**Compact turbomolecular vacuum pump with a second inlet**

**Who and why**
- Builders of benchtop mass spectrometers and small process chambers. They need one pump for the analyser and for a chamber at higher pressure.
- 1,500 a year.

**Performance**
- Nitrogen speed at the main inlet: 130 l/s or more, with inlet protection fitted.
- Base pressure: below 1e-8 mbar after bake-out, with the inlet flange at 100 °C.
- Outlet pressure: up to 4 mbar, so that a small diaphragm pump can back it.
- 90% speed within two minutes.
- Gases: nitrogen, helium, hydrogen, air.

**Fits to**
- Main inlet ISO-K100, facing up; second inlet and outlet KF25.
- G1/8 connections for venting and dry purge gas.
- Instrument plate: four M5 screws on an 83 mm circle around a 70 mm opening.
- Existing controller: 24 V, 160 W at most, 19-pin bayonet plug (shell 14). It drives three motor phases and reads sensors, nothing else.
- Cooling water: 15 l/h at 15 °C, 3 bar, 6 mm tubes.

**Size and mass**
- Height at most 220 mm.
- Everything within 105 mm of the pump's axis, leaving out plugs, clamps and hoses.
- At most 7 kg, so that one person can fit it.

**Use**
- Runs upright and continuously.
- Must survive venting from full speed.
- Loose hardware of 3 mm or more must not reach moving parts.
- No oil on the chamber side.
- Wearing parts are changed from below, with the pump still on its chamber.

**Cost**
- Build cost at most €1,900, without the controller.

**Maker**
- A vacuum equipment firm with sheet-metal, machining, grinding and clean assembly shops. Its regular suppliers cast, forge, press, mould, plate and wind composites, and sell catalogue parts.

**Design reasoning**

**What 4 mbar at the outlet demands**

Nitrogen's mean free path is about 0.066 mm at 1 mbar, so about 0.017 mm at 4 mbar. Even the narrowest channels, between stator vanes, are about 1.3 mm wide, and blades stop working long before that pressure. A blades-only pump would need a better backing pump than the brief allows. I therefore put a helical drag stage below the blades, on the same shaft.

Three drag passes in line would be simplest to turn. Folding them round two thin cylinders saves about 56 mm; in line, the pump would stand near 252 mm against a limit of 220. So gas goes down outside a 92 mm cylinder, up inside it, and down outside a 76 mm one. The eight-start grooves get shallower as the gas gets denser: 3.9, 2 and 1.5 mm. The second inlet feeds a gallery in the housing, which opens between the last blades and the first drag pass.

**Rotor size and speed**

The inlet recess is 102 mm, so I take a 100 mm rotor. At 60,000 rpm its tips run at π × 0.1 × 1,000 = 314 m/s. The annulus between the 46 mm hub and the tips is 62 cm²; at 11.8 l/s per cm² that admits 730 l/s. If the blades capture about 26%, I get some 190 l/s, or about 150 behind a screen. Both are estimates.

A 130 mm rotor would give more margin, but it pushes the ports out to about 108 mm from the axis. At equal tip speed, energy grows with the cube of diameter: my estimated 9.3 kJ becomes 20 kJ. Reaching 90% speed on 160 W would then take 103 s before any motor loss.

The rotor is one piece of 7075-T6, turned and then milled on five axes. It has seven rows, with blades at 40 degrees at the inlet and 20 at the bottom. The longest blades see ρω²(r₂² − r₁²)/2 = 2,810 × 6,283² × (0.050² − 0.023²)/2, about 110 MPa. The hub decides the alloy. It is pressed up to 0.06 mm onto a 12 mm pilot, so that it still centres at speed and 100 °C, and I estimate 400 MPa at its bore. 6061 yields at about 275, 7075 at about 450 when that hot. Creep there and fatigue at the blade roots are still to be calculated before release.

A one-piece rotor needs split stators. That makes 14 halves per pump, 21,000 a year, and the cost aim decides how: they are stamped from 0.5 mm 5052 sheet with the vanes twisted in the die, instead of milled. Turned spacer rings pinch their rims. Blades pass vanes at 1.07 mm or more with the 1 mm shim.

The drag cylinders are carbon tube with hoop plies, bonded over the rotor's skirt. An aluminium ring of 92 mm would grow ρv²/E = 0.33%, or 0.15 mm on the radius, out of a 0.5 mm gap. Hoop-wound carbon grows less than the aluminium seat inside it, so speed tightens the bond.

**Holding the rotor without oil at the top**

An upper ball bearing would need a bore near 17 mm, and could not come out from below past the motor. Full magnetic levitation needs sensors and amplifiers, which the controller lacks and the cost aim won't carry. I choose a small ball bearing at the bottom and passive magnet rings at the top.

Three fixed rings stand inside three rotating ones, 0.5 mm apart. They centre the shaft but are unstable along it. I set the rotating stack 0.2 mm low, which presses the ball bearing down with an estimated 50 N. A shim, chosen on each pump from 0.5 to 1.5 mm in steps of 0.1, sets this at about 25 N a step.

The rotating rings alone would see about 76 MPa of hoop tension on average, and more at the bore, against a strength of about 80. A titanium sleeve squeezes them; the tension left at speed and 100 °C must be worked out.

A dry backup bearing catches the shaft after 0.2 mm. With the lower end 0.1 mm off to the other side, the magnets then move about 0.3 of their 0.5 mm, and the top blades about 0.42 of their 1 mm.

The lower bearing, an 8 x 22 x 7 hybrid rated for 90,000 rpm, sits in a support floating on rubber inside a 0.1 mm oil film. A felt wick wets a conical nut, which lifts oil into the bearing. All this lives in a cartridge that comes out downwards through the plate's 70 mm opening. With the bearing out, the shaft's flange drops 0.5 mm onto a fixed post, and the blades stay at least 0.6 mm apart. That holds for the 1 mm shim: at 1.5 mm the flange would touch the post in running, and at 0.5 mm blades would pass vanes at only 0.57 mm, so the range of shims must be narrowed before release.

**Housing, heat and mass**

The envelope holds about 0.38 litre of metal: 1.0 kg in aluminium, 3.0 kg in stainless. Stainless would take the pump to 8 kg, so envelope and base are 6061. Both are turned from wrought stock, because casting pores leak. The envelope's collar is 42 mm deep, since the second inlet's 34 mm port collar must land on it. The KF25 ports are separate stainless pieces; turned in one with the body, they would need stock of nearly 190 mm instead of 150.

The motor stator is shrunk 0.07 mm into the base. At 100 °C aluminium outgrows iron by 11e-6 × 50 × 80 = 0.044 mm, which leaves 0.026; bore and stator need tolerances that keep within that. Heat leaves through the base into a screwed-on water block. At 15 l/h, 160 W warms the water by 160/(0.00417 × 4,186) = 9 K.

I buy the motor, magnets, bearings, carbon tubes, connector, elbows, seals and screws.

**Building from the drive outwards**

The motor stator goes into the warmed base, then the connector. The carrier with backup bearing and fixed magnets closes the column, and the drag stators drop in. The balanced rotor group is lowered from above. From below come the cartridge with its shim, the conical nut, felts and cover. Stator halves slide in between the blades from the bottom row up, each disc followed by its spacer. The top spacer is chosen to squeeze an O-ring by 0.7 mm, which clamps the stack. Then come envelope, ports, cooler and screen.

**Against the brief**

- Interfaces: met as drawn for ISO-K100 (130 mm flange), KF25 (40 mm rims), G1/8, the plate (M5 on 83 mm, 70 mm opening) and water (10 bar elbows against 3). The 19-pin connector's wiring must be matched to the controller.
- Height: met, 196 mm of 220 with the inlet seal.
- Reach from the axis: met, 94 mm of 105 at the second inlet's rim.
- Mass: met at about 6.4 kg of 7 with cooler, screen, seal and steel spacers. That is over my own aim of 5.6.
- Pumping speed: to be tested; I estimate 150 l/s behind the screen.
- Base pressure and 4 mbar at the outlet: to be tested.
- Run-up: to be tested. 0.81 × 9.3 kJ at 160 W is 47 s before losses.
- Continuous running, bake-out and venting at full speed: to be tested. The cartridge's roof stops a lifted rotor after 0.15 mm.
- Loose hardware: met at the main inlet, where the screen's hexagons are 2 mm across flats, against pieces of 3; missed at the second inlet, which has no screen. A mesh with the same 2 mm holes must be fixed in that port, at the price of some pumping speed there.
- Oil: met in layout, as oil and felt lie on the backing side only; vapour reaching the chamber is to be tested.
- Service from below: met for the lower bearing, oil and felt; missed for the backup bearing, which wears only at touch-downs and comes out from above. At 26 mm across it can't pass the motor's 18 mm bore, so I ask the buyer whether it may be changed with the pump off its chamber. Nothing stops the rotor moving up while the conical nut is off, so service needs a tool that holds it down.
- Gases: met for nitrogen, helium and air by bare metals and FKM; hydrogen on the nickel-plated neodymium magnets is to be tested.
- Cost: not costed, so €1,900 isn't shown; parts and assembly must be priced. Stamped stators and passive magnets serve it.

Other weak spots are mine to settle before release. The coarse screen costs about a fifth of the speed. I expect critical speeds near 76 Hz, 350 to 450 Hz and 1,470 Hz, against 1,000 Hz running; a slow coast-down may use half the backup bearing's gap, so vibration must be measured throughout. Growth, play and a touch-down together can take an estimated 0.43 of the 0.5 mm outer drag gap; a tolerance sum must confirm it, or the gap grows. The hub screws are plain, so only the clamped joint and thread lock stop gas creeping along them; a leak test must prove that joint, or the heads get sealing washers. The barrel wall, 3.5 mm and only 2.5 at the neck beside the top blades, must still prove that it contains a burst rotor. The spacers inside it must be stainless steel instead of aluminium, which takes the pump to about 6.4 kg, and a rotor must be burst at full speed in that housing.

Neither the second inlet's mesh nor the steel spacers are in the model below yet. No pump goes out until both are fitted, the burst has stayed inside and the buyer has agreed to changing the backup bearing off the chamber.

design.py (build123d, millimetres) builds the pieces and their assembly, and ends with product, the parts list, where each made piece names the folder of its shop programs. Its other words: bodies: what moves as one, the first standing still; joins: how the copies of a body hold; joints: a tree, each at 0 in the pose drawn; holds_by: the pair that keeps a setting, or hand, or load; flexible: thin and springy; stops: copies that meet at the end of a range; cables: drawn only; order: each copy with the way it comes from, and how far; show: about six seconds of the product at work; comes_out: pulls right out; in_place: wound, tied or threaded where it sits; yearly: how many are made in a year; spec: the ratings, loads, sizes and flows of such a product; tolerances: datums, sizes and fits that matter, by piece. Part 1 of 2:

FILE: design.py
"""Compound turbomolecular pump: seven bladed stages and three drag passes, 60,000 rpm clockwise from above."""
from math import cos, degrees, hypot, pi, radians, sin, tan

from build123d import *


UP, DOWN = (Align.CENTER, Align.CENTER, Align.MIN), (Align.CENTER, Align.CENTER, Align.MAX)
CUT = Mode.SUBTRACT


def section(*points):
    """A turned piece as (diameter, z): along the bottom, up the outside, down the bore. A third number is a chamfer."""
    contour = []
    for k, (d, z, *chamfer_size) in enumerate(points):
        for d1, z1, *_ in (points[k - 1], points[(k + 1) % len(points)]) if chamfer_size else ():
            share = chamfer_size[0] / hypot((d1 - d) / 2, z1 - z)
            contour.append((d + (d1 - d) * share, z + (z1 - z) * share))
        if not chamfer_size:
            contour.append((d, z))
    return contour


def revolved(contour):
    with BuildPart() as solid:
        with BuildSketch(Plane.XZ):
            Polygon(*[(d / 2, z) for d, z in contour], align=None)
        revolve(axis=Axis.Z)
    return solid.part


def ring(bore, outside, z0, z1):
    return revolved([(bore, z0), (outside, z0), (outside, z1), (bore, z1)])


def core(thread):
    return round((thread[0] - thread[1]) * 20) / 20


def tapped(thread, depth, drilled=None):
    """A tapped hole down from z = 0, drilled three pitches deeper."""
    end = drilled or depth + 3 * thread[1]
    return revolved([(0, 0), (thread[0], 0), (thread[0], -depth), (core(thread), -depth), (core(thread), -end), (0, -end)])


def polar(r, angle):
    return r * cos(radians(angle)), r * sin(radians(angle))


def circle_of(d, count, start=0):
    return [polar(d / 2, start + 360 * k / count) for k in range(count)]


def radial(angle, r, z):
    """A place on the side of the pump, its z pointing outward."""
    return Rot(0, 0, angle) * Pos(r, 0, z) * Rot(0, 90, 0)


# Threads, as (diameter, pitch)
M3, M4, M5, M6, G1_8 = (3, 0.5), (4, 0.7), (5, 0.8), (6, 1), (9.73, 0.907)
PORT_THREAD, RETAINER_THREAD, POST_THREAD = (26, 1.5), (35, 1), (22, 1)
M3_CLEAR, M4_CLEAR, M6_CLEAR, M4_HEAD_D, M4_HEAD_H = 3.4, 4.5, 7, 7.5, 4.5
SLIDE, CLOSE, FIT, NEST_PLAY, SPIGOT_FIT, STACK_PLAY = 0.004, 0.02, 0.04, 0.1, 0.15, 0.2  # play, taken off the shaft
SHRINK, PRESS, N6, HUB_PRESS, MAGNET_PRESS = 0.07, 0.04, 0.01, 0.06, 0.1  # interference

# Base, from the floor
BODY_D, BODY_Z, JOINT_Z = 149, 32, 84
FOOT_D, FIN_D, FIN_Z, FIN_T, FIN_PITCH, FINS = 96, 118, 3, 4.3, 8.5, 3
STACK_D, SPIGOT_Z, POCKET_D, POCKET_Z, COLUMN_D, COLUMN_Z = 110, 90, 104, 73, 64, 112
MOTOR_D, MOTOR_Z, CARTRIDGE_D, RECESS_D, RECESS_Z = 50, 85, 44, 70, 21
MOTOR_SEAT = MOTOR_D - SHRINK  # the stator drops into the base at 100 C, and stays tight in a bake-out
WELL_R, WELL_W, WELL_ARC, WELL_Z, EXHAUST_D = 40.5, 15, 30, 60, 20
BOLTS, BOLT_DEPTH = circle_of(136, 6, 15), 15
CARRIER_BOLTS, CARRIER_BOLT_DEPTH = circle_of(57, 4, 45), 8
UNDER_PCD, UNDER_BOLT_DEPTH = 57, 12
UNDER_BOLTS = circle_of(UNDER_PCD, 6)  # cartridge and cover by turns
MOUNT_HOLES, MOUNT_DEPTH = circle_of(83, 4, 45), 10
FLAT_R, PORT_Z, CONNECTOR_ANGLE = 72, 60, 45
PURGE_ANGLE, PURGE_Z, EARTH_ANGLE, EARTH_Z = 87, 65, 135, 55
EARTH_SPOT_D, EARTH_R, EARTH_DEPTH = 14, 73.5, 10
PORT_GLAND, PORT_DEPTH = (31.5, 1.5), 13  # O-ring recess (diameter, depth)
PLUG_GLAND, PLUG_DEPTH, PLUG_SPOT_D, PLUG_R = (14, 1.15), 11, 19, 73.5
CONNECTOR_GLAND, CONNECTOR_BORE, CONNECTOR_DEPTH = (22, 1.15), 17.5, 8
CONNECTOR_BOLTS = [(x, y) for x in (-11.5, 11.5) for y in (-11.5, 11.5)]  # bayonet shell 14
BLOCK_L, BLOCK_W, BLOCK_H, BLOCK_Y, BLOCK_Z, NOTCH_H = 60, 21, 16, -47, 33, 16.5
WATER_D, WATER_Y, WATER_DEPTH = 6, -8, 8  # from the block's back
BLOCK_BOLTS, BLOCK_BOLT_DEPTH = [(-17.5, -16), (17.5, -16)], 10

FIN_GAPS = [(FIN_Z + FIN_T + k * FIN_PITCH, FIN_Z + (k + 1) * FIN_PITCH) for k in range(FINS)]
BASE = section(
    (RECESS_D, 0, 0.5), (FOOT_D, 0, 0.5), (FOOT_D, FIN_Z), (FIN_D, FIN_Z, 0.5),
    *[p for z0, z1 in FIN_GAPS for p in ((FIN_D, z0), (FOOT_D, z0), (FOOT_D, z1), (FIN_D, z1))],
    (FIN_D, BODY_Z), (BODY_D, BODY_Z, 0.5), (BODY_D, JOINT_Z, 0.3), (STACK_D - SPIGOT_FIT, JOINT_Z), (STACK_D - SPIGOT_FIT, SPIGOT_Z, 0.5),
    (COLUMN_D, SPIGOT_Z), (COLUMN_D, COLUMN_Z, 0.3), (MOTOR_SEAT, COLUMN_Z, 0.5), (MOTOR_SEAT, MOTOR_Z), (CARTRIDGE_D, MOTOR_Z),
    (CARTRIDGE_D, RECESS_Z, 1), (RECESS_D, RECESS_Z))

# Envelope, from the joint face
COLLAR_D, COLLAR_H, BARREL_D, BARREL_H, NECK_Z, ENVELOPE_H = 150, 42, 117, 82, 85.5, 106
FLANGE_D, FLANGE_T, INLET_D, NECK_D, CLAW_D, CLAW_DEPTH = 130, 12, 102, 115, 125, 2  # ISO-K100
RIM_GROOVE_R, RIM_GROOVE_Z, CLAW_CORNER = 1.5, 101, 1.5
MAIN_GLAND, SHOULDER_Z, LEDGE_D, LEDGE_Z, LEDGE_T = (118, 2.3), 95.1, 99, 99, 1.5
SNAP_WIRE, SNAP_GROOVE, GALLERY, GALLERY_LEAD_IN = 1.5, (103.2, 1.6), (120, 7, 37), 1.5  # gallery: (diameter, from, to)
VENT_ANGLE, VENT_Z = 105, 13
INTERSTAGE_ANGLE, INTERSTAGE_R, INTERSTAGE_Z = 59, 72.5, 23.5  # second inlet, behind the deep collar; its clamp clears the cable's plug
FLANGE_Z = ENVELOPE_H - FLANGE_T
ENVELOPE = section(
    (MAIN_GLAND[0], 0), (COLLAR_D, 0, 0.3), (COLLAR_D, COLLAR_H, 0.5), (BARREL_D, COLLAR_H), (BARREL_D, BARREL_H),
    (NECK_D, NECK_Z), (NECK_D, FLANGE_Z), (FLANGE_D, FLANGE_Z, 0.3), (FLANGE_D, ENVELOPE_H, 0.3), (INLET_D, ENVELOPE_H, 0.3),
    (INLET_D, LEDGE_Z), (LEDGE_D, LEDGE_Z), (LEDGE_D, LEDGE_Z - LEDGE_T), (INLET_D, LEDGE_Z - LEDGE_T), (INLET_D, SHOULDER_Z),
    (STACK_D, SHOULDER_Z), (STACK_D, GALLERY[2], GALLERY_LEAD_IN), (GALLERY[0], GALLERY[2]), GALLERY[:2], (STACK_D, GALLERY[1]),
    (STACK_D, MAIN_GLAND[1], 0.6), MAIN_GLAND)

# Drag stage: eight-start grooves, shallower at each pass; the lands are chamfered away at both ends
STARTS, LEAD, GROOVE_W, GAP_OUTSIDE, GAP_INSIDE = 8, 64, 6, 0.5, 0.4  # speed and heat close the gap outside a cylinder by 0.12
BIG_D, SMALL_D, CYLINDER_WALL, BIG_H, SMALL_H = 92, 76, 1.5, 34.5, 30.5
PASS_1, PASS_2, PASS_3 = [(d, d + 2 * depth) for d, depth in (  # (crest, root)
    (BIG_D + 2 * GAP_OUTSIDE, 3.9), (BIG_D - 2 * CYLINDER_WALL - 2 * GAP_INSIDE, -2), (SMALL_D + 2 * GAP_OUTSIDE, 1.5))]
INNER_H, INNER_FOOT, RUN_OUT = 32.5, 2, 7
OUTER_H, OUTER_GROOVED, OUTER_RIM, PLENUM_D, NOTCHES, NOTCH_W, NOTCH_DEPTH = 43, 37.5, 2.5, 101, 8, 16, 5
NEST_D, SKIRT_H, NEST_H = 107, 2, 1.8  # each spacer's skirt goes over the stator halves and centres on the piece below
INNER_NECK, INNER_MOUTH, INNER_LEAD_IN, OUTER_LEAD_IN = PASS_2[1] - 0.3, PASS_3[1] + 0.3, 2, 4
RUN_OUT_Z = INNER_FOOT + RUN_OUT
INNER_DRAG = section(
    (INNER_MOUTH, 0), (POCKET_D - NEST_PLAY, 0, 0.3), (POCKET_D - NEST_PLAY, INNER_FOOT), (INNER_NECK, INNER_FOOT), (INNER_NECK, RUN_OUT_Z),
    (PASS_2[0], RUN_OUT_Z + INNER_LEAD_IN), (PASS_2[0], INNER_H - INNER_LEAD_IN), (INNER_NECK, INNER_H), (INNER_MOUTH, INNER_H),
    (PASS_3[0], INNER_H - INNER_LEAD_IN), (PASS_3[0], INNER_LEAD_IN))
OUTER_DRAG = section(
    (PLENUM_D, 0), (POCKET_D - NEST_PLAY, 0, 0.3), (POCKET_D - NEST_PLAY, OUTER_H - OUTER_RIM), (NEST_D - NEST_PLAY, OUTER_H - OUTER_RIM),
    (NEST_D - NEST_PLAY, OUTER_H), (PLENUM_D, OUTER_H), (PLENUM_D, OUTER_GROOVED), (PASS_1[0], OUTER_GROOVED - OUTER_LEAD_IN),
    (PASS_1[0], OUTER_LEAD_IN))

# Stators and spacers
SHEET, VANES, VANE_TIP_R, VANE_SLIT, VANE_NECK, TWIST_L, INNER_RING_W = 0.5, 48, 49, 0.6, 1.2, 1.2, 1.8
UPPER_STATOR, LOWER_STATOR = (27, 30), (40, 20)  # (radius of the vanes' roots, their angle)
UPPER_PITCH, LOWER_PITCH, UPPER_DISCS, LOWER_DISCS, STATOR_D = 10, 7.2, 3, 4, NEST_D - STACK_PLAY
STACK_Z = POCKET_Z + INNER_FOOT + OUTER_H
LOWER_Z = [STACK_Z + SHEET / 2 + k * LOWER_PITCH for k in range(LOWER_DISCS)]
UPPER_Z = [LOWER_Z[-1] + (k + 1) * UPPER_PITCH for k in range(UPPER_DISCS)]
SPACER_D, TALL_H, SHORT_H, SPACER_LIP = STACK_D - STACK_PLAY, SKIRT_H + UPPER_PITCH - SHEET, SKIRT_H + LOWER_PITCH - SHEET, 1
TALL_SPACER, SHORT_SPACER = [section(
    (NEST_D, 0, 0.4), (SPACER_D, 0, 0.2), (SPACER_D, h - NEST_H, 0.3), (NEST_D - NEST_PLAY, h - NEST_H), (NEST_D - NEST_PLAY, h, 0.2),
    (INLET_D, h), (INLET_D, SKIRT_H), (NEST_D, SKIRT_H)) for h in (TALL_H, SHORT_H)]
# An O-ring clamps the stack and stops gas creeping up behind it; the top spacer is chosen from heights 0.2 apart to squeeze it by 0.7
TOP_SPACER = section(
    (NEST_D, 0, 0.4), (SPACER_D, 0, 0.2), (SPACER_D, SHORT_H, 0.3), (INLET_D + 3 * SPACER_LIP, SHORT_H), (INLET_D + SPACER_LIP, SHORT_H + SPACER_LIP),
    (INLET_D, SHORT_H + SPACER_LIP), (INLET_D, SKIRT_H), (NEST_D, SKIRT_H))
SPACER_DROP = SKIRT_H - SHEET / 2
STACK_TOP = UPPER_Z[-1] - SPACER_DROP + SHORT_H

# Rotor, from the end of its skirt
ROTOR_Z, TIP_D, HUB_D, HUB_RECESS_D, WEB_TOP, ROTOR_BOLTS = 101.5, 100, 46, 36, 67.5, circle_of(23, 8)
SMALL_SEAT_Z, BIG_SEAT_Z, DISC_Z, BELL_D, BELL_Z, BELL_BORE, BELL_ROOF = 6, 11, 14, 72, 38, 66, 32
HUB_MOUTH, HUB_STEP_Z, HUB_BORE, WEB_Z, PILOT_D = 38.5, 50, 34.5, 61.5, 12  # clear of the magnet sleeve
WEB_BORE = PILOT_D + PRESS - HUB_PRESS  # stays tight on the shaft's pilot at speed and 100 C
TRIM_HOLES, TRIM_DEPTH, TRIM_DRILLED, TRIM_L = circle_of(31, 8, 22.5), 3.8, 4.6, 3  # upper balancing plane
LOWER_RISE, UPPER_RISE = 2.4, 3.25  # from a stator to the row above it: the blades pass at 1 or more
ROWS = [(z + LOWER_RISE - ROTOR_Z, 2.5, 78, 36, 20, 0.6) for z in LOWER_Z[:-1]]  # (underside, height, root, blades, angle, thickness)
ROWS += [(z + UPPER_RISE - ROTOR_Z, 4, 52, 32, 30, 0.8) for z in LOWER_Z[-1:] + UPPER_Z[:-1]]
ROWS += [(UPPER_Z[-1] + UPPER_RISE - ROTOR_Z, 7, HUB_D, 24, 40, 0.8)]
ROTOR_H = ROWS[-1][0] + ROWS[-1][1]
BIG_SEAT, SMALL_SEAT = BIG_D - 2 * CYLINDER_WALL - FIT, SMALL_D - 2 * CYLINDER_WALL - FIT
ROTOR = section(
    (BELL_BORE, 0), (SMALL_SEAT, 0, 0.3), (SMALL_SEAT, SMALL_SEAT_Z), (BIG_SEAT, SMALL_SEAT_Z, 0.3), (BIG_SEAT, BIG_SEAT_Z),
    (BIG_D, BIG_SEAT_Z), (BIG_D, DISC_Z), (BELL_D, DISC_Z), (BELL_D, BELL_Z), (HUB_D, BELL_Z), (HUB_D, ROTOR_H),
    (HUB_RECESS_D, ROTOR_H, 0.5), (HUB_RECESS_D, WEB_TOP), (WEB_BORE, WEB_TOP), (WEB_BORE, WEB_Z, 0.5), (HUB_BORE, WEB_Z),
    (HUB_BORE, HUB_STEP_Z), (HUB_MOUTH, HUB_STEP_Z), (HUB_MOUTH, BELL_ROOF, 0.3), (BELL_BORE, BELL_ROOF, 6))

# Magnet bearing: 0.5 between the stacks; the rotating one stands 0.2 low, which preloads the ball bearing with 50 N
# In both stacks north is up, down, up, so that neighbours repel and each ring repels the one across the gap
MAGNETS, MAGNET_Z, MAGNET_H, MAGNET_OFFSET, FIXED_MAGNET, ROTATING_MAGNET = 3, 137, 4, 0.2, (22, 28), (29, 35)
# The sleeve hangs on the shaft, between flange and rotor, and alone takes the hoop stress off the rings at speed and 100 C
SLEEVE_D, SLEEVE_NECK, SLEEVE_BORE, SLEEVE_WALL, SLEEVE_FLOOR, KEEPER_H = 38, 34, 31, 1.5, 2, 3
SLEEVE_Z, SLEEVE_SEAT, SLEEVE_SHOULDER = MAGNET_Z - KEEPER_H, ROTATING_MAGNET[1] - MAGNET_PRESS, KEEPER_H + MAGNETS * MAGNET_H
SLEEVE_H = ROTOR_Z + WEB_Z - SLEEVE_Z
SLEEVE = section(
    (SLEEVE_SEAT, 0, 0.4), (SLEEVE_D, 0), (SLEEVE_D, SLEEVE_SHOULDER + SLEEVE_WALL), (SLEEVE_NECK, SLEEVE_SHOULDER + SLEEVE_WALL),
    (SLEEVE_NECK, SLEEVE_H, 0.5), (PILOT_D, SLEEVE_H), (PILOT_D, SLEEVE_H - SLEEVE_FLOOR, 0.3), (SLEEVE_BORE, SLEEVE_H - SLEEVE_FLOOR),
    (SLEEVE_BORE, SLEEVE_SHOULDER), (SLEEVE_SEAT, SLEEVE_SHOULDER))
KEEPER = section((SLEEVE_BORE, 0), (ROTATING_MAGNET[1], 0), (ROTATING_MAGNET[1], KEEPER_H, 0.3), (SLEEVE_BORE, KEEPER_H))

# Carrier, from the top of the column; with the ball bearing out, the shaft's flange drops 0.5 onto the post and the blades stay clear
CARRIER_SPIGOT, CARRIER_FLANGE, CAP_H, CONE_H, CAVITY_H, POST_H, POST_BORE, POST_SEAT_D = 2.5, 6, 11, 18, 7, 42.5, 17.6, 27.5
BACKUP_BORE, BACKUP_D, BACKUP_W, BACKUP_Z, CIRCLIP_D, CIRCLIP_T, CIRCLIP_SLOT = 17, 26, 5, 10.5, 27.2, 1.2, 1.3  # 6803, DIN 472
WASHER_BORE, WASHER_D, WASHER_T = 22, BACKUP_D - STACK_PLAY, 0.5  # keeps the circlip's lugs off the inner ring
WASHER_Z = BACKUP_Z - WASHER_T
POST_SEAT_Z, RING_NUT_H, POST_RELIEF = MAGNET_Z + MAGNET_OFFSET - COLUMN_Z, 4.5, (20.6, 2)
POST_NUT_Z = POST_SEAT_Z + MAGNETS * MAGNET_H
CARRIER = section(
    (CARTRIDGE_D, -CARRIER_SPIGOT), (MOTOR_SEAT - CLOSE, -CARRIER_SPIGOT, 0.3), (MOTOR_SEAT - CLOSE, 0), (COLUMN_D, 0, 0.3),
    (COLUMN_D, CARRIER_FLANGE, 0.3), (MOTOR_D, CARRIER_FLANGE), (MOTOR_D, CAP_H), (MOTOR_D - 2 * (CONE_H - CAP_H), CONE_H),
    (POST_SEAT_D, CONE_H), (POST_SEAT_D, POST_SEAT_Z), (FIXED_MAGNET[0] - FIT, POST_SEAT_Z),
    (FIXED_MAGNET[0] - FIT, POST_NUT_Z - POST_RELIEF[1]), (POST_RELIEF[0], POST_NUT_Z - POST_RELIEF[1]), (POST_RELIEF[0], POST_NUT_Z),
    (POST_THREAD[0], POST_NUT_Z), (POST_THREAD[0], POST_H, 0.6), (POST_BORE, POST_H, 0.3), (POST_BORE, BACKUP_Z + BACKUP_W + 1),
    (BACKUP_D - 3, BACKUP_Z + BACKUP_W + 1), (BACKUP_D - 3, BACKUP_Z + BACKUP_W), (BACKUP_D - N6, BACKUP_Z + BACKUP_W),
    (BACKUP_D - N6, CAVITY_H, 0.3), (CARTRIDGE_D, CAVITY_H))
RING_NUT_AF = 26
RING_NUT = section((POST_THREAD[0], 0), (FIXED_MAGNET[1], 0, 0.3), (FIXED_MAGNET[1], RING_NUT_H, 0.3), (POST_THREAD[0], RING_NUT_H))

# Shaft, from the bearing's shoulder; the backup bearing catches it after 0.2
BEARING_BORE, BEARING_D, BEARING_W, BEARING_Z = 8, 22, 7, 46  # bearing 608
JOURNAL_D = BEARING_BORE - SLIDE  # the bearing slides on by hand and its nut clamps it, so that fitting never lifts the rotor
SHAFT_Z, JOURNAL_L, NUT_PILOT_Z, SHAFT_END, SHAFT_RELIEF = BEARING_Z + BEARING_W, 6.5, 10, 20, (4.6, 2)
MAGNET_SEAT_D, MAGNET_SEAT_L, SHAFT_D, SHAFT_FLANGE_D, SHAFT_FLANGE_T, SHAFT_ROOT, PILOT_L = 10, 57, 16.6, 30, 6, 0.5, 10
SHAFT_FACE = ROTOR_Z + WEB_Z - SLEEVE_FLOOR - SHAFT_Z
SHAFT = section(
    (0, -SHAFT_END), (M6[0], -SHAFT_END, 0.7), (M6[0], -NUT_PILOT_Z - SHAFT_RELIEF[1]), (SHAFT_RELIEF[0], -NUT_PILOT_Z - SHAFT_RELIEF[1]),
    (SHAFT_RELIEF[0], -NUT_PILOT_Z), (BEARING_BORE - CLOSE, -NUT_PILOT_Z, 0.3), (BEARING_BORE - CLOSE, -JOURNAL_L), (JOURNAL_D, -JOURNAL_L),
    (JOURNAL_D, 0), (MAGNET_SEAT_D, 0), (MAGNET_SEAT_D, MAGNET_SEAT_L), (SHAFT_D, MAGNET_SEAT_L, 0.5), (SHAFT_D, SHAFT_FACE - SHAFT_FLANGE_T, SHAFT_ROOT),
    (SHAFT_FLANGE_D, SHAFT_FACE - SHAFT_FLANGE_T, 0.3), (SHAFT_FLANGE_D, SHAFT_FACE, 0.5), (PILOT_D + PRESS, SHAFT_FACE),
    (PILOT_D + PRESS, SHAFT_FACE + PILOT_L, 0.5), (0, SHAFT_FACE + PILOT_L))
MOTOR_STACK, MOTOR_BORE, WINDING, MOTOR_MAGNET_D, MOTOR_MAGNET_L = 24, 18, (22, 42, 8), 16, 26
# Lower balancing plane, in line with the purge port: through that a key trims it, and a pin holds it against the cone nut
BALANCE_H, BALANCE_HOLES = 23, 6
BALANCE_Z = SHAFT_Z + MAGNET_SEAT_L - MOTOR_MAGNET_L - BALANCE_H
BALANCE_COLLAR = section((MAGNET_SEAT_D + FIT, 0), (MOTOR_MAGNET_D, 0, 0.3), (MOTOR_MAGNET_D, BALANCE_H, 0.3), (MAGNET_SEAT_D + FIT, BALANCE_H, 0.3))
COLLAR_HOLES = [radial(360 * k / BALANCE_HOLES, MOTOR_MAGNET_D / 2, PURGE_Z - BALANCE_Z) for k in range(BALANCE_HOLES)]
CONE_TOP_D, CONE_TIP_D, CONE_L, CONE_AF, CONE_HEX_H, CONE_PILOT_L, CONE_THREAD_L = 11.5, 7, 27, 5.5, 3.5, 4, 15  # its hexagon takes a socket
CONE_NUT = section((0, -CONE_L), (CONE_TIP_D, -CONE_L), (CONE_TOP_D, 0), (BEARING_BORE, 0), (BEARING_BORE, -CONE_PILOT_L), (0, -CONE_PILOT_L))

# Lower bearing's support: it floats in an O-ring and on a rubber ring, 480 N/mm across and 1400 along
# Oil thrown from the bearing fills the gap round it, which damps, carries the heat away and stops it; the rest runs down the drains
SUPPORT_D, SUPPORT_LIP, SUPPORT_LIP_D, OIL_FILM, TRAVEL = 32, 1.5, 19.5, 0.1, 0.15
DAMPER_GROOVE, DAMPER_GROOVE_Z, DRAIN_D, DRAINS = (29.4, 2), 1.2, 1.5, circle_of(25.2, 3)
THRUST_BORE, THRUST_D, THRUST_T, THRUST_SEAT = 27, 30, 1, 0.8
SUPPORT_H, SUPPORT_OD, SUPPORT_Z = SUPPORT_LIP + BEARING_W, SUPPORT_D - 2 * OIL_FILM, BEARING_Z - SUPPORT_LIP
SUPPORT = section((SUPPORT_LIP_D, 0), (SUPPORT_OD, 0, 0.2), (SUPPORT_OD, SUPPORT_H, 0.2), (BEARING_D - N6, SUPPORT_H, 0.2),
                  (BEARING_D - N6, SUPPORT_LIP), (SUPPORT_LIP_D, SUPPORT_LIP))
RETAINER_H, RETAINER_BORE, PIN_D, PIN_HOLES = 7.5, 17, 3, circle_of(23, 2)
RETAINER = section((RETAINER_BORE, 0), (RETAINER_THREAD[0], 0, 0.7), (RETAINER_THREAD[0], RETAINER_H, 0.7), (THRUST_D + STACK_PLAY, RETAINER_H),
                   (THRUST_D + STACK_PLAY, RETAINER_H - THRUST_SEAT), (RETAINER_BORE, RETAINER_H - THRUST_SEAT))

# Oil cartridge, from its flange's underside; cover; felt
LID_D, CARTRIDGE_FLANGE, CARTRIDGE_H, SUMP_D, COVER_T, COVER_SPIGOT = 69, 8, 45, 36, 11, 2.5
# Round the oil trap the roof covers the bearing's outer ring, and stops the rotor when inrushing air lifts it
ROOF_HOLE, OIL_TRAP, JACK_HOLES = 11, (SUPPORT_LIP_D, 1.5), circle_of(UNDER_PCD, 3, 30)  # the cover's screws jack the cartridge out
COVER_GLAND, CARTRIDGE_GROOVE, CARTRIDGE_GROOVE_Z, RETAINER_RELIEF = (41.5, 1.5), (41, 2.65), 13, (35.4, 2.5)
PAD_D, PAD_BORE, PAD_T, PADS, WICK_T, WICK_TAB, WICK_TIP = 35.5, 16, 5, 4, 2, 4, 6
# The shim on top of the flange sets the magnets' offset on each pump: 0.5 to 1.5 in steps of 0.1, or 25 N, chosen by the rotor's measured pull
SHIM_T, SHIM_BORE = 1, CARTRIDGE_D + 1
CARTRIDGE_Z = RECESS_Z - SHIM_T - CARTRIDGE_FLANGE
SUMP_H, SEAT_Z, ROOF_Z = COVER_SPIGOT + PADS * PAD_T + WICK_T, SUPPORT_Z - TRAVEL - CARTRIDGE_Z, SHAFT_Z + TRAVEL - CARTRIDGE_Z
TRAP_Z = ROOF_Z + OIL_TRAP[1]
CARTRIDGE = section(
    (COVER_GLAND[0], 0), (LID_D, 0, 0.5), (LID_D, CARTRIDGE_FLANGE, 0.5), (CARTRIDGE_D - FIT, CARTRIDGE_FLANGE),
    (CARTRIDGE_D - FIT, CARTRIDGE_H, 1), (ROOF_HOLE, CARTRIDGE_H), (ROOF_HOLE, TRAP_Z), (OIL_TRAP[0], TRAP_Z), (OIL_TRAP[0], ROOF_Z),
    (SUPPORT_D, ROOF_Z), (SUPPORT_D, SEAT_Z, 0.3),
    (RETAINER_RELIEF[0], SEAT_Z), (RETAINER_RELIEF[0], SEAT_Z - RETAINER_RELIEF[1]), (RETAINER_THREAD[0], SEAT_Z - RETAINER_RELIEF[1]),
    (RETAINER_THREAD[0], SUMP_H), (SUMP_D, SUMP_H), (SUMP_D, COVER_GLAND[1]), COVER_GLAND)
COVER = section((0, 0), (LID_D, 0, 0.5), (LID_D, COVER_T, 0.5), (SUMP_D - STACK_PLAY, COVER_T),
                (SUMP_D - STACK_PLAY, COVER_T + COVER_SPIGOT, 0.4), (0, COVER_T + COVER_SPIGOT))

# Ports, from the seat
KF_D, KF_RIM, KF_TUBE, KF_RECESS, KF_DEPTH, KF_ANGLE = 40, 3, 28, 26.2, 2.5, 15  # KF25
PORT_L, PORT_COLLAR_D, PORT_COLLAR_L, HOOK_D, HOOK_DEPTH, HOOK_Z, HOOK_ANGLE = 19, 34, 8.5, 4, 2.5, 5.5, -125
PORT_BORE, PORT_STUB, PORT_RELIEF = 21, 11, (23.8, 2.5)
PORT = section(
    (PORT_BORE, -PORT_STUB), (PORT_THREAD[0], -PORT_STUB, 1), (PORT_THREAD[0], 0), (PORT_COLLAR_D, 0, 0.3),
    (PORT_COLLAR_D, PORT_COLLAR_L), (KF_TUBE, PORT_COLLAR_L), (KF_TUBE, PORT_L - KF_RIM - (KF_D - KF_TUBE) / 2 * tan(radians(KF_ANGLE))),
    (KF_D, PORT_L - KF_RIM), (KF_D, PORT_L, 0.2), (KF_RECESS, PORT_L), (KF_RECESS, PORT_L - KF_DEPTH), (PORT_BORE, PORT_L - KF_DEPTH))
PLUG_STUB, PLUG_RELIEF, VENT_FLAT = 9, (8.3, 1.6), 3.6  # G1/8
VENT_D, VENT_H, PURGE_D, PURGE_H, PURGE_AF = 18, 7, 17, 4, 14
KNURLS, KNURL_DEPTH = 56, 0.3
VENT_SCREW, PURGE_PLUG = [section((0, -PLUG_STUB), (G1_8[0], -PLUG_STUB, 0.7), (G1_8[0], 0), (d, 0, 0.3), (d, h, 0.5), (0, h))
                          for d, h in ((VENT_D, VENT_H), (PURGE_D, PURGE_H))]

# Inlet screen and seal
SCREEN_D, SCREEN_T, SCREEN_FIELD, SCREEN_LAND = 101.6, 0.4, 88.5, (9, 33)
SCREEN_FOOT, SCREEN_TOP, SCREEN_RISE, SCREEN_BEND = 98.5, 94.5, 3.5, 1.2  # a drawn rim stiffens the mesh and holds it 6.4 over the rotor
MESH_AF, MESH_PITCH = 2, 2.5
SEAL_LIP, SEAL_BORE, SEAL_WEB, SEAL_LIP_H, SEAL_ID, SEAL_OD, SEAL_CORD, SEAL_RING_D = 101.7, 98, 3.9, 2, 111, 120.4, 5.33, 126
SEAL_SPLIT_ANGLE, SEAL_PIN_D, SEAL_PIN_ARC = -60, 1.6, 32
LABEL_T, RATING_LABEL, SERIAL_LABEL = 0.15, (48.5, 76.5, 70), (36.5, 47, 37)  # (from, to, degrees)
ELBOW_HEX, ELBOW_HEX_H, ELBOW_D, ELBOW_AXIS, ELBOW_REACH, ELBOW_BORE, TUBE_D = 12, 3.5, 11, 9.5, 23, 4.5, 6
ELBOW_SWIVELS, ELBOW_UP, ELBOW_DOWN = (5, -14), 15, 101.5  # from level; they swing between body and fins
SHELL_SQUARE, SHELL_T, SHELL_D, SHELL_L, SHELL_BOSS = 29, 2, 22, 16, (17, 5)


def gland_port(gland, thread, depth, drilled):
    """A tapped port with a recess for its O-ring."""
    return tapped(thread, depth, drilled) + ring(0, gland[0], -gland[1], 0)


def make_base():
    with BuildPart() as base:
        add(revolved(BASE))
        add(ring(COLUMN_D, POCKET_D, POCKET_Z, SPIGOT_Z), mode=CUT)
        with BuildSketch(Plane.XY.offset(WELL_Z)):  # leads the gas down to the backing port
            SlotArc(Edge.make_circle(WELL_R, start_angle=-WELL_ARC / 2, end_angle=WELL_ARC / 2), WELL_W)
        extrude(amount=POCKET_Z - WELL_Z, mode=CUT)
        with Locations((0, BLOCK_Y, BLOCK_Z)):  # seat of the cooling block
            Box(BODY_D, BODY_D, NOTCH_H, align=(Align.CENTER, Align.MAX, Align.MAX), mode=CUT)
        with Locations(radial(0, FLAT_R, PORT_Z), radial(CONNECTOR_ANGLE, FLAT_R, PORT_Z)):
            Box(BODY_D, BODY_D, 5, align=UP, mode=CUT)
        with Locations(radial(0, FLAT_R, PORT_Z)):
            add(gland_port(PORT_GLAND, PORT_THREAD, PORT_DEPTH, None), mode=CUT)
            Cylinder(EXHAUST_D / 2, FLAT_R - WELL_R + WELL_W / 4, align=DOWN, mode=CUT)
        with Locations(radial(CONNECTOR_ANGLE, FLAT_R, PORT_Z)):
            Cylinder(CONNECTOR_BORE / 2, FLAT_R, align=DOWN, mode=CUT)
            Cylinder(CONNECTOR_GLAND[0] / 2, CONNECTOR_GLAND[1], align=DOWN, mode=CUT)
            with Locations(*CONNECTOR_BOLTS):
                add(tapped(M3, CONNECTOR_DEPTH), mode=CUT)
        with Locations(radial(PURGE_ANGLE, PLUG_R, PURGE_Z)):
            Cylinder(PLUG_SPOT_D / 2, 5, align=UP, mode=CUT)
            add(gland_port(PLUG_GLAND, G1_8, PLUG_DEPTH, PLUG_R - CARTRIDGE_D / 2 + 2), mode=CUT)
        with Locations(radial(EARTH_ANGLE, EARTH_R, EARTH_Z)):
            Cylinder(EARTH_SPOT_D / 2, 5, align=UP, mode=CUT)
            add(tapped(M5, EARTH_DEPTH), mode=CUT)
        for places, z, thread, depth in ((BOLTS, JOINT_Z, M6, BOLT_DEPTH), (CARRIER_BOLTS, COLUMN_Z, M3, CARRIER_BOLT_DEPTH)):
            with Locations(*[(x, y, z) for x, y in places]):
                add(tapped(thread, depth), mode=CUT)
        for places, z, thread, depth in ((UNDER_BOLTS, RECESS_Z, M4, UNDER_BOLT_DEPTH), (MOUNT_HOLES, 0, M5, MOUNT_DEPTH),
                                         ([(x, BLOCK_Y + y) for x, y in BLOCK_BOLTS], BLOCK_Z, M4, BLOCK_BOLT_DEPTH)):
            with Locations(*[Location((x, y, z), (180, 0, 0)) for x, y in places]):
                add(tapped(thread, depth), mode=CUT)
    return base.part


def make_envelope():
    with BuildPart() as envelope:
        add(revolved(ENVELOPE))
        with BuildSketch(Plane.XZ):
            with Locations((FLANGE_D / 2, RIM_GROOVE_Z)):
                Circle(RIM_GROOVE_R)
            with Locations(((NECK_D + CLAW_D) / 4, FLANGE_Z)):
                RectangleRounded((CLAW_D - NECK_D) / 2, 2 * CLAW_DEPTH, CLAW_CORNER)
        revolve(axis=Axis.Z, mode=CUT)
        add(ring(LEDGE_D, SNAP_GROOVE[0], LEDGE_Z + SCREEN_T, LEDGE_Z + SCREEN_T + SNAP_GROOVE[1]), mode=CUT)
        with Locations(*BOLTS):
            Cylinder(M6_CLEAR / 2, COLLAR_H, align=UP, mode=CUT)
        with Locations(radial(INTERSTAGE_ANGLE, INTERSTAGE_R, INTERSTAGE_Z)):
            Box(COLLAR_D, COLLAR_D, 5, align=UP, mode=CUT)
            add(gland_port(PORT_GLAND, PORT_THREAD, PORT_DEPTH, INTERSTAGE_R - INLET_D / 2), mode=CUT)
        with Locations(radial(VENT_ANGLE, PLUG_R, VENT_Z)):
            Cylinder(PLUG_SPOT_D / 2, 5, align=UP, mode=CUT)
            add(gland_port(PLUG_GLAND, G1_8, PLUG_DEPTH, PLUG_R - INLET_D / 2), mode=CUT)
    return envelope.part


def blade_row(z, height, root, count, angle, thickness):
    with BuildPart() as blade:  # its top edge leads
        with Locations(Location((root / 2 - 1.5, 0, z + height / 2), (-angle, 0, 0))):
            Box(TIP_D / 2, height / sin(radians(angle)), thickness, align=(Align.MIN, Align.CENTER, Align.CENTER))
        add(ring(0, TIP_D, z, z + height), mode=Mode.INTERSECT)
    with BuildPart() as row:
        add(ring(root - 8, root, z, z + height))
        with PolarLocations(0, count):
            add(blade.part)
    return row.part


def make_rotor():
    with BuildPart() as rotor:
        add(drilled(ROTOR, ROTOR_BOLTS, M3_CLEAR))
        with Locations(*[(x, y, WEB_TOP) for x, y in TRIM_HOLES]):
            add(tapped(M3, TRIM_DEPTH, TRIM_DRILLED), mode=CUT)
        add([blade_row(*row) for row in ROWS], clean=False)
    return rotor.part


def vane_sections(root, angle):
    """(radius, width, twist) along a stator vane: flat necks at both rings, twisted between them."""
    return [(root - TWIST_L - 0.4, VANE_NECK, 0), (root - TWIST_L, VANE_NECK, 0),
            *[(r, 2 * r * tan(pi / VANES) - VANE_SLIT, angle) for r in (root, VANE_TIP_R)],
            (VANE_TIP_R + TWIST_L, VANE_NECK, 0), (VANE_TIP_R + TWIST_L + 0.4, VANE_NECK, 0)]


def stator_rings(root):
    """(inner, outer) radius of the inner ring and of the rim."""
    return (root - TWIST_L - INNER_RING_W, root - TWIST_L - 0.2), (VANE_TIP_R + TWIST_L + 0.2, STATOR_D / 2)


def make_stator_half(root, angle):
    with BuildPart() as vane:
        for r, width, twist in vane_sections(root, angle):
            with BuildSketch(Plane.YZ.offset(r)):
                Rectangle(width, SHEET, rotation=twist)
        loft(ruled=True)
    with BuildPart() as half:
        for inner, outer in stator_rings(root):
            add(ring(2 * inner, 2 * outer, -SHEET / 2, SHEET / 2))
        with Locations((0, VANE_SLIT / 4)):
            Box(STACK_D, STACK_D, SHEET * 2, align=(Align.CENTER, Align.MAX, Align.CENTER), mode=CUT)
        with PolarLocations(0, VANES // 2, 180 / VANES, 180):
            add(vane.part, clean=False)
    return half.part


def make_upper_stator():
    return make_stator_half(*UPPER_STATOR)


def make_lower_stator():
    return make_stator_half(*LOWER_STATOR)


def drag_groove(crest, root, z0, z1, left=False):
    """One start of a drag pass, running out at both ends."""
    mouth = crest + (0.5 if crest > root else -0.5)
    r = (mouth + root) / 4
    with BuildPart() as groove:
        with BuildLine():
            Helix(LEAD, z1 - z0 + GROOVE_W + 2, r, center=(0, 0, z0 - GROOVE_W / 2 - 1), lefthand=left)
        with BuildSketch(Plane.XZ):
            with Locations((r, z0 - GROOVE_W / 2 - 1)):
                Rectangle(abs(root - mouth) / 2, GROOVE_W)
        sweep(is_frenet=True)
    return groove.part


def make_outer_drag_stator():
    with BuildPart() as stator:
        add(revolved(OUTER_DRAG))
        with PolarLocations(0, STARTS):  # right hand: drags downward
            add(drag_groove(*PASS_1, 0, OUTER_GROOVED), mode=CUT, clean=False)
        with Locations((0, 0, OUTER_H)):  # let the interstage and vent gas in
            with PolarLocations(POCKET_D / 2, NOTCHES):
                Box(10, NOTCH_W, NOTCH_DEPTH, align=DOWN, mode=CUT)
    return stator.part


def make_inner_drag_stator():
    with BuildPart() as stator:
        add(revolved(INNER_DRAG))
        with PolarLocations(0, STARTS):
            add(drag_groove(*PASS_2, RUN_OUT_Z + 1, INNER_H, left=True), mode=CUT, clean=False)  # left hand: drags upward
            add(drag_groove(*PASS_3, 0, INNER_H), mode=CUT, clean=False)
    return stator.part


def drilled(contour, places, d):
    """A turned piece with holes right through it."""
    with BuildPart() as piece:
        add(revolved(contour))
        with Locations(*places):
            Hole(d / 2)
    return piece.part


def make_shaft():
    return drilled(SHAFT, ROTOR_BOLTS, M3[0])


def make_retainer():
    return drilled(RETAINER, PIN_HOLES, PIN_D)  # for a pin spanner; the oil drains through them


def make_carrier():
    with BuildPart() as carrier:
        add(drilled(CARRIER, CARRIER_BOLTS, M3_CLEAR))
        add(ring(POST_BORE, CIRCLIP_D, WASHER_Z - CIRCLIP_SLOT, WASHER_Z), mode=CUT)
    return carrier.part


def with_flats(contour, across, z0, z1):
    with BuildPart() as piece:
        add(revolved(contour))
        with Locations((0, 0, z0)):
            with PolarLocations(across / 2, 2):
                Box(across, 2 * across, z1 - z0, align=(Align.MIN, Align.CENTER, Align.MIN), mode=CUT)
    return piece.part


def make_ring_nut():
    return with_flats(RING_NUT, RING_NUT_AF, 0, RING_NUT_H)


def make_cone_nut():
    with BuildPart() as nut:
        add(revolved(CONE_NUT))
        with BuildSketch(Plane.XY.offset(-CONE_L)):
            RegularPolygon(CONE_AF / 2, 6, major_radius=False)
        extrude(amount=-CONE_HEX_H)
        add(tapped(M6, CONE_THREAD_L), mode=CUT)
    return nut.part


def make_support():
    with BuildPart() as support:
        add(drilled(SUPPORT, DRAINS, DRAIN_D))
        add(ring(DAMPER_GROOVE[0], SUPPORT_D, DAMPER_GROOVE_Z, DAMPER_GROOVE_Z + DAMPER_GROOVE[1]), mode=CUT)
    return support.part


def make_thrust_damper():
    return ring(THRUST_BORE, THRUST_D, 0, THRUST_T)


def make_cartridge():
    with BuildPart() as cartridge:
        add(drilled(CARTRIDGE, UNDER_BOLTS, M4_CLEAR))
        add(ring(CARTRIDGE_GROOVE[0], LID_D, CARTRIDGE_GROOVE_Z, CARTRIDGE_GROOVE_Z + CARTRIDGE_GROOVE[1]), mode=CUT)
        with Locations(*UNDER_BOLTS[::2]):
            Cylinder(M4_HEAD_D / 2, M4_HEAD_H, align=UP, mode=CUT)
        with Locations(*JACK_HOLES):
            Hole(M4[0] / 2)
    return cartridge.part


def make_cover():
    with BuildPart() as cover:
        add(drilled(COVER, UNDER_BOLTS[1::2], M4_CLEAR))
        with Locations(*UNDER_BOLTS[1::2]):
            Cylinder(M4_HEAD_D / 2, M4_HEAD_H, align=UP, mode=CUT)
    return cover.part


def make_magnet_sleeve():
    return drilled(SLEEVE, ROTOR_BOLTS, M3_CLEAR)


def make_magnet_keeper():
    return revolved(KEEPER)


def make_balance_collar():
    with BuildPart() as collar:
        add(revolved(BALANCE_COLLAR))
        with Locations(*COLLAR_HOLES):
            Hole(M3[0] / 2, MOTOR_MAGNET_D / 4)
    return collar.part


def make_short_spacer():
    return revolved(SHORT_SPACER)


def make_tall_spacer():
    return revolved(TALL_SPACER)


def make_top_spacer():
    return revolved(TOP_SPACER)


def make_shim():
    return drilled(section((SHIM_BORE, 0), (LID_D, 0), (LID_D, SHIM_T), (SHIM_BORE, SHIM_T)), UNDER_BOLTS, M4_CLEAR)


def make_backup_washer():
    return ring(WASHER_BORE, WASHER_D, 0, WASHER_T)


def make_oil_pad():
    return ring(PAD_BORE, PAD_D, 0, PAD_T)


def make_wick():
    with BuildPart() as wick:
        with BuildSketch():
            Circle(PAD_D / 2)
            Circle(PAD_BORE / 2, mode=CUT)
            with PolarLocations(WICK_TIP / 2, 2):  # the tabs wet the cone
                Rectangle(PAD_BORE / 2, WICK_TAB, align=(Align.MIN, Align.CENTER))
        extrude(amount=WICK_T)
    return wick.part


def relieved(contour, thread, gland, relief):
    """A screwed-in piece: a plain neck for its O-ring, then the thread's relief."""
    with BuildPart() as piece:
        add(revolved(contour))
        add(ring(relief[0], thread[0] + 1, -gland[1] - relief[1], -gland[1]), mode=CUT)
    return piece.part


def make_port():
    with BuildPart() as port:
        add(relieved(PORT, PORT_THREAD, PORT_GLAND, PORT_RELIEF))
        with Locations(radial(0, PORT_COLLAR_D / 2, HOOK_Z)):  # for a hook spanner
            Hole(HOOK_D / 2, HOOK_DEPTH)
    return port.part


def make_vent_screw():
    with BuildPart() as screw:
        add(relieved(VENT_SCREW, G1_8, PLUG_GLAND, PLUG_RELIEF))
        with BuildSketch():  # straight knurl
            with PolarLocations(VENT_D / 2, KNURLS):
                RegularPolygon(KNURL_DEPTH, 4)
        extrude(amount=VENT_H, mode=CUT)
        with Locations((VENT_FLAT, 0, -PLUG_GLAND[1])):  # air passes this flat once the O-ring lifts
            Box(VENT_D, VENT_D, PLUG_STUB, align=(Align.MIN, Align.CENTER, Align.MAX), mode=CUT)
    return screw.part


def make_purge_plug():
    with BuildPart() as plug:
        add(with_flats(PURGE_PLUG, PURGE_AF, 0, PURGE_H))
        add(ring(PLUG_RELIEF[0], G1_8[0] + 1, -PLUG_GLAND[1] - PLUG_RELIEF[1], -PLUG_GLAND[1]), mode=CUT)
    return plug.part


def make_cooling_block():
    with BuildPart() as block:
        Box(BLOCK_L, BLOCK_W, BLOCK_H, align=(Align.CENTER, Align.MAX, Align.MAX))
        with Locations(*[Location((side * BLOCK_L / 2, WATER_Y, -BLOCK_H / 2), (0, side * 90, 0)) for side in (-1, 1)]):
            add(tapped(G1_8, WATER_DEPTH), mode=CUT)
            Cylinder(WATER_D / 2, BLOCK_L / 2, align=DOWN, mode=CUT)
        with Locations(*[Location((x, y, -BLOCK_H), (180, 0, 0)) for x, y in BLOCK_BOLTS]):
            CounterBoreHole(M4_CLEAR / 2, M4_HEAD_D / 2, M4_HEAD_H)
    return block.part


def mesh_rows():
    """The screen's holes, row by row; a plain land stays in the middle."""
    n = int(SCREEN_FIELD / MESH_PITCH)
    rows = [[((i + j % 2 / 2) * MESH_PITCH, j * MESH_PITCH * sin(pi / 3)) for i in range(-n, n)] for j in range(-n, n)]
    return [[(x, y) for x, y in row if hypot(x, y) < SCREEN_FIELD / 2 and (abs(y) > SCREEN_LAND[0] / 2 or abs(x) > SCREEN_LAND[1] / 2)] for row in rows]


def screen_form(bore, outside, thickness=SCREEN_T):
    """The sheet as drawn, between two diameters."""
    with BuildPart() as form:
        with BuildSketch(Plane.XZ):
            with BuildLine():
                corners = (bore, SCREEN_RISE), (SCREEN_TOP, SCREEN_RISE), (SCREEN_FOOT, 0), (outside, 0)
                FilletPolyline(*[(d / 2, z + SCREEN_T / 2) for d, z in corners], radius=SCREEN_BEND)
            trace(line_width=thickness)
        revolve(axis=Axis.Z)
    return form.part

def make_screen():
    hole, field = RegularPolygon(MESH_AF / 2, 6, major_radius=False, rotation=30).wire(), SCREEN_FIELD + 1.5 * MESH_AF
    mesh = extrude(Face(Wire.make_circle(field / 2), [Pos(at) * hole for row in mesh_rows() for at in row]), SCREEN_T, clean=False)
    faces = []
    for part in (screen_form(field, SCREEN_D), Pos(0, 0, SCREEN_RISE) * mesh):  # rim and mesh are one sheet
        faces += part.faces() - [part.faces().filter_by(GeomType.CYLINDER).sort_by(SortBy.RADIUS)[0]]
    return Solid(Shell(faces))


def wire_arc(r, wire, arc):
    with BuildPart() as hoop:
        with BuildSketch(Plane.XZ):
            with Locations((r, 0)):
                Circle(wire / 2)
        revolve(axis=Axis.Z, revolution_arc=arc)
    return hoop.part


SNAP_R, SNAP_ARC, SNAP_SPRING = (SNAP_GROOVE[0] - SNAP_WIRE) / 2, 345, 20  # free, it stands 20 degrees wider open


def make_snap_ring():
    return wire_arc(SNAP_R, SNAP_WIRE, SNAP_ARC)


# Bought parts
def make_cap_screw(d, length, head):
    with BuildPart() as screw:  # ISO 4762
        add(revolved(section((0, -length), (d, -length, 0.1 * d), (d, 0), (head, 0), (head, d, 0.1 * d), (0, d))))
        with BuildSketch(Plane.XY.offset(d)):
            RegularPolygon({3: 2.5, 4: 3, 6: 5}[d] / 2, 6, major_radius=False)
        extrude(amount=-0.55 * d, mode=CUT)
    return screw.part


def make_earth_screw():
    with BuildPart() as screw:  # ISO 7380 M5x8
        add(revolved(section((0, -8), (5, -8, 0.6), (5, 0), (9.5, 0), (9.5, 0.4), (8.6, 1.1), (6.6, 2.1), (3.8, 2.75), (0, 2.75))))
        with BuildSketch(Plane.XY.offset(2.75)):
            RegularPolygon(1.5, 6, major_radius=False)
        extrude(amount=-1.6, mode=CUT)
    return screw.part


def make_trim_screw():
    with BuildPart() as screw:  # ISO 4026 M3x3
        add(revolved(section((0, -TRIM_L), (3, -TRIM_L, 0.35), (3, 0), (0, 0))))
        with BuildSketch():
            RegularPolygon(0.75, 6, major_radius=False)
        extrude(amount=-1.2, mode=CUT)
    return screw.part


def make_slotted_screw():
    with BuildPart() as screw:  # ISO 1207 M3x8
        add(revolved(section((0, -8), (3, -8, 0.3), (3, 0), (5.5, 0), (5.5, 2, 0.4), (0, 2))))
        with Locations((0, 0, 2)):
            Box(6, 0.8, 0.9, align=DOWN, mode=CUT)
    return screw.part


def make_drag_cylinder(d, length):
    return ring(d - 2 * CYLINDER_WALL, d, 0, length)


def make_o_ring(bore, cord):
    return Torus((bore + cord) / 2, cord / 2)


def make_bought_ring(bore, outside, height):
    return revolved(section((bore, 0, 0.25), (outside, 0, 0.25), (outside, height, 0.25), (bore, height, 0.25)))


def make_circlip():
    with BuildPart() as clip:
        with BuildSketch():
            Circle(CIRCLIP_D / 2)
            with Locations((0, -0.5)):
                Circle(CIRCLIP_D / 2 - 2.3, mode=CUT)
            with Locations((-4.3, -10.4), (4.3, -10.4)):
                Circle(2)
                Circle(1, mode=CUT)
            Rectangle(5.3, CIRCLIP_D, align=(Align.CENTER, Align.MAX), mode=CUT)
        extrude(amount=CIRCLIP_T)
    return clip.part


def make_motor_stator():
    with BuildPart() as stator:
        add(make_bought_ring(MOTOR_BORE, MOTOR_D, MOTOR_STACK))
        add(ring(WINDING[0], WINDING[1], -WINDING[2], MOTOR_STACK + WINDING[2]))
    return stator.part


def make_connector():
    with BuildPart() as connector:
        with BuildSketch():
            RectangleRounded(SHELL_SQUARE, SHELL_SQUARE, 3)
            with Locations(*CONNECTOR_BOLTS):
                Circle(M3_CLEAR / 2, mode=CUT)
        extrude(amount=SHELL_T)
        Cylinder(SHELL_D / 2, SHELL_L, align=UP)
        Cylinder(SHELL_BOSS[0] / 2, SHELL_BOSS[1], align=DOWN)
        with Locations(*[radial(60 + 120 * k, SHELL_D / 2, SHELL_L - 3) for k in range(3)]):  # bayonet pegs
            Cylinder(1, 2.4)
        with Locations((0, 0, SHELL_L - 10)):
            Cylinder(SHELL_D / 2 - 1.5, 10, align=UP, mode=CUT)
            with Locations((0, 0), *circle_of(6.6, 6), *circle_of(13.2, 6), *circle_of(11.4, 6, 30)):
                Cylinder(0.5, 7, align=UP)
    return connector.part


def make_elbow_stud():
    with BuildPart() as stud:
        with BuildSketch():
            RegularPolygon(ELBOW_HEX / 2, 6, major_radius=False)
        extrude(amount=ELBOW_HEX_H)
        Cylinder(G1_8[0] / 2, 6, align=DOWN)
        Cylinder(ELBOW_BORE / 2 + 1, ELBOW_HEX_H + 3, align=UP)
        Hole(ELBOW_BORE / 2)
    return stud.part


def make_elbow_body():
    neck = ELBOW_REACH - 2.5
    with BuildPart() as body:
        add(ring(0, ELBOW_D - 2, ELBOW_HEX_H, ELBOW_AXIS))
        with Locations(radial(0, 0, ELBOW_AXIS)):
            add(revolved(section((0, -ELBOW_D / 2), (ELBOW_D, -ELBOW_D / 2, 2.5), (ELBOW_D, neck, 0.6), (8, neck), (8, neck + 1),
                                 (ELBOW_D - 1, neck + 1), (ELBOW_D - 1, ELBOW_REACH, 0.3), (TUBE_D, ELBOW_REACH), (TUBE_D, -3), (0, -3))))
        Cylinder(ELBOW_BORE / 2, ELBOW_AXIS, align=UP, mode=CUT)
        Cylinder(ELBOW_BORE / 2 + 1, ELBOW_HEX_H + 3, align=UP, mode=CUT)
    return body.part


def make_seal_carrier():
    return revolved(section((SEAL_BORE, -SEAL_LIP_H), (SEAL_LIP, -SEAL_LIP_H), (SEAL_LIP, 0), (SEAL_ID, 0), (SEAL_ID, SEAL_WEB), (SEAL_LIP, SEAL_WEB),
                            (SEAL_LIP, SEAL_WEB + SEAL_LIP_H), (SEAL_BORE, SEAL_WEB + SEAL_LIP_H)))


def make_seal_outer_ring():
    with BuildPart() as outer:
        add(make_bought_ring(SEAL_OD, SEAL_RING_D, SEAL_WEB))
        add(ring(SEAL_RING_D - 2 * SEAL_PIN_D, FLANGE_D, (SEAL_WEB - SEAL_PIN_D) / 2, (SEAL_WEB + SEAL_PIN_D) / 2), mode=CUT)
        Box(FLANGE_D, 0.8, FLANGE_T, align=(Align.MIN, Align.CENTER, Align.CENTER), mode=CUT)
    return outer.part


def make_label(z0, z1, arc):
    with BuildPart() as label:
        with BuildSketch(Plane.XZ):
            with Locations((BODY_D / 2, z0)):
                Rectangle(LABEL_T, z1 - z0, align=Align.MIN)
        revolve(axis=Axis.Z, revolution_arc=arc)
    return label.part


# Places
INLET_Z, SCREEN_Z = JOINT_Z + ENVELOPE_H, JOINT_Z + LEDGE_Z
BACKING, INTERSTAGE = radial(0, FLAT_R, PORT_Z), radial(INTERSTAGE_ANGLE, INTERSTAGE_R, JOINT_Z + INTERSTAGE_Z)
VENT, PURGE = radial(VENT_ANGLE, PLUG_R, JOINT_Z + VENT_Z), radial(PURGE_ANGLE, PLUG_R, PURGE_Z)
CONNECTOR, EARTH = radial(CONNECTOR_ANGLE, FLAT_R, PORT_Z), radial(EARTH_ANGLE, EARTH_R, EARTH_Z)
STUDS = [Location((side * BLOCK_L / 2, BLOCK_Y + WATER_Y, BLOCK_Z - BLOCK_H / 2), (0, side * 90, 0)) * Rot(0, 0, -90) for side in (-1, 1)]
ELBOWS = [stud * Rot(0, 0, swivel) for stud, swivel in zip(STUDS, ELBOW_SWIVELS)]
SHAFT_STEP_Z, FELT_Z, FLIP = SHAFT_Z + MAGNET_SEAT_L, CARTRIDGE_Z + COVER_SPIGOT, Rot(180, 0, 0)
TRIMS = [Pos(x, y, ROTOR_Z + WEB_TOP) for x, y in TRIM_HOLES[::4]] + [Pos(0, 0, BALANCE_Z) * hole for hole in COLLAR_HOLES[::3]]


def halves(heights):
    """Two halves at each height; the split turns a quarter from disc to disc."""
    return [Pos(0, 0, z) * Rot(0, 0, 90 * k + turn) for k, z in enumerate(heights) for turn in (0, 180)]


if __name__ == "__main__":
    upper, lower, port, stud, elbow = make_upper_stator(), make_lower_stator(), make_port(), make_elbow_stud(), make_elbow_body()
    assembly = Compound(children=[
        make_base(),  # Base-1
        Pos(0, 0, JOINT_Z) * make_envelope(),  # Envelope-1
        *[Pos(x, y, JOINT_Z + COLLAR_H) * make_cap_screw(6, 55, 10) for x, y in BOLTS],  # Envelope screw
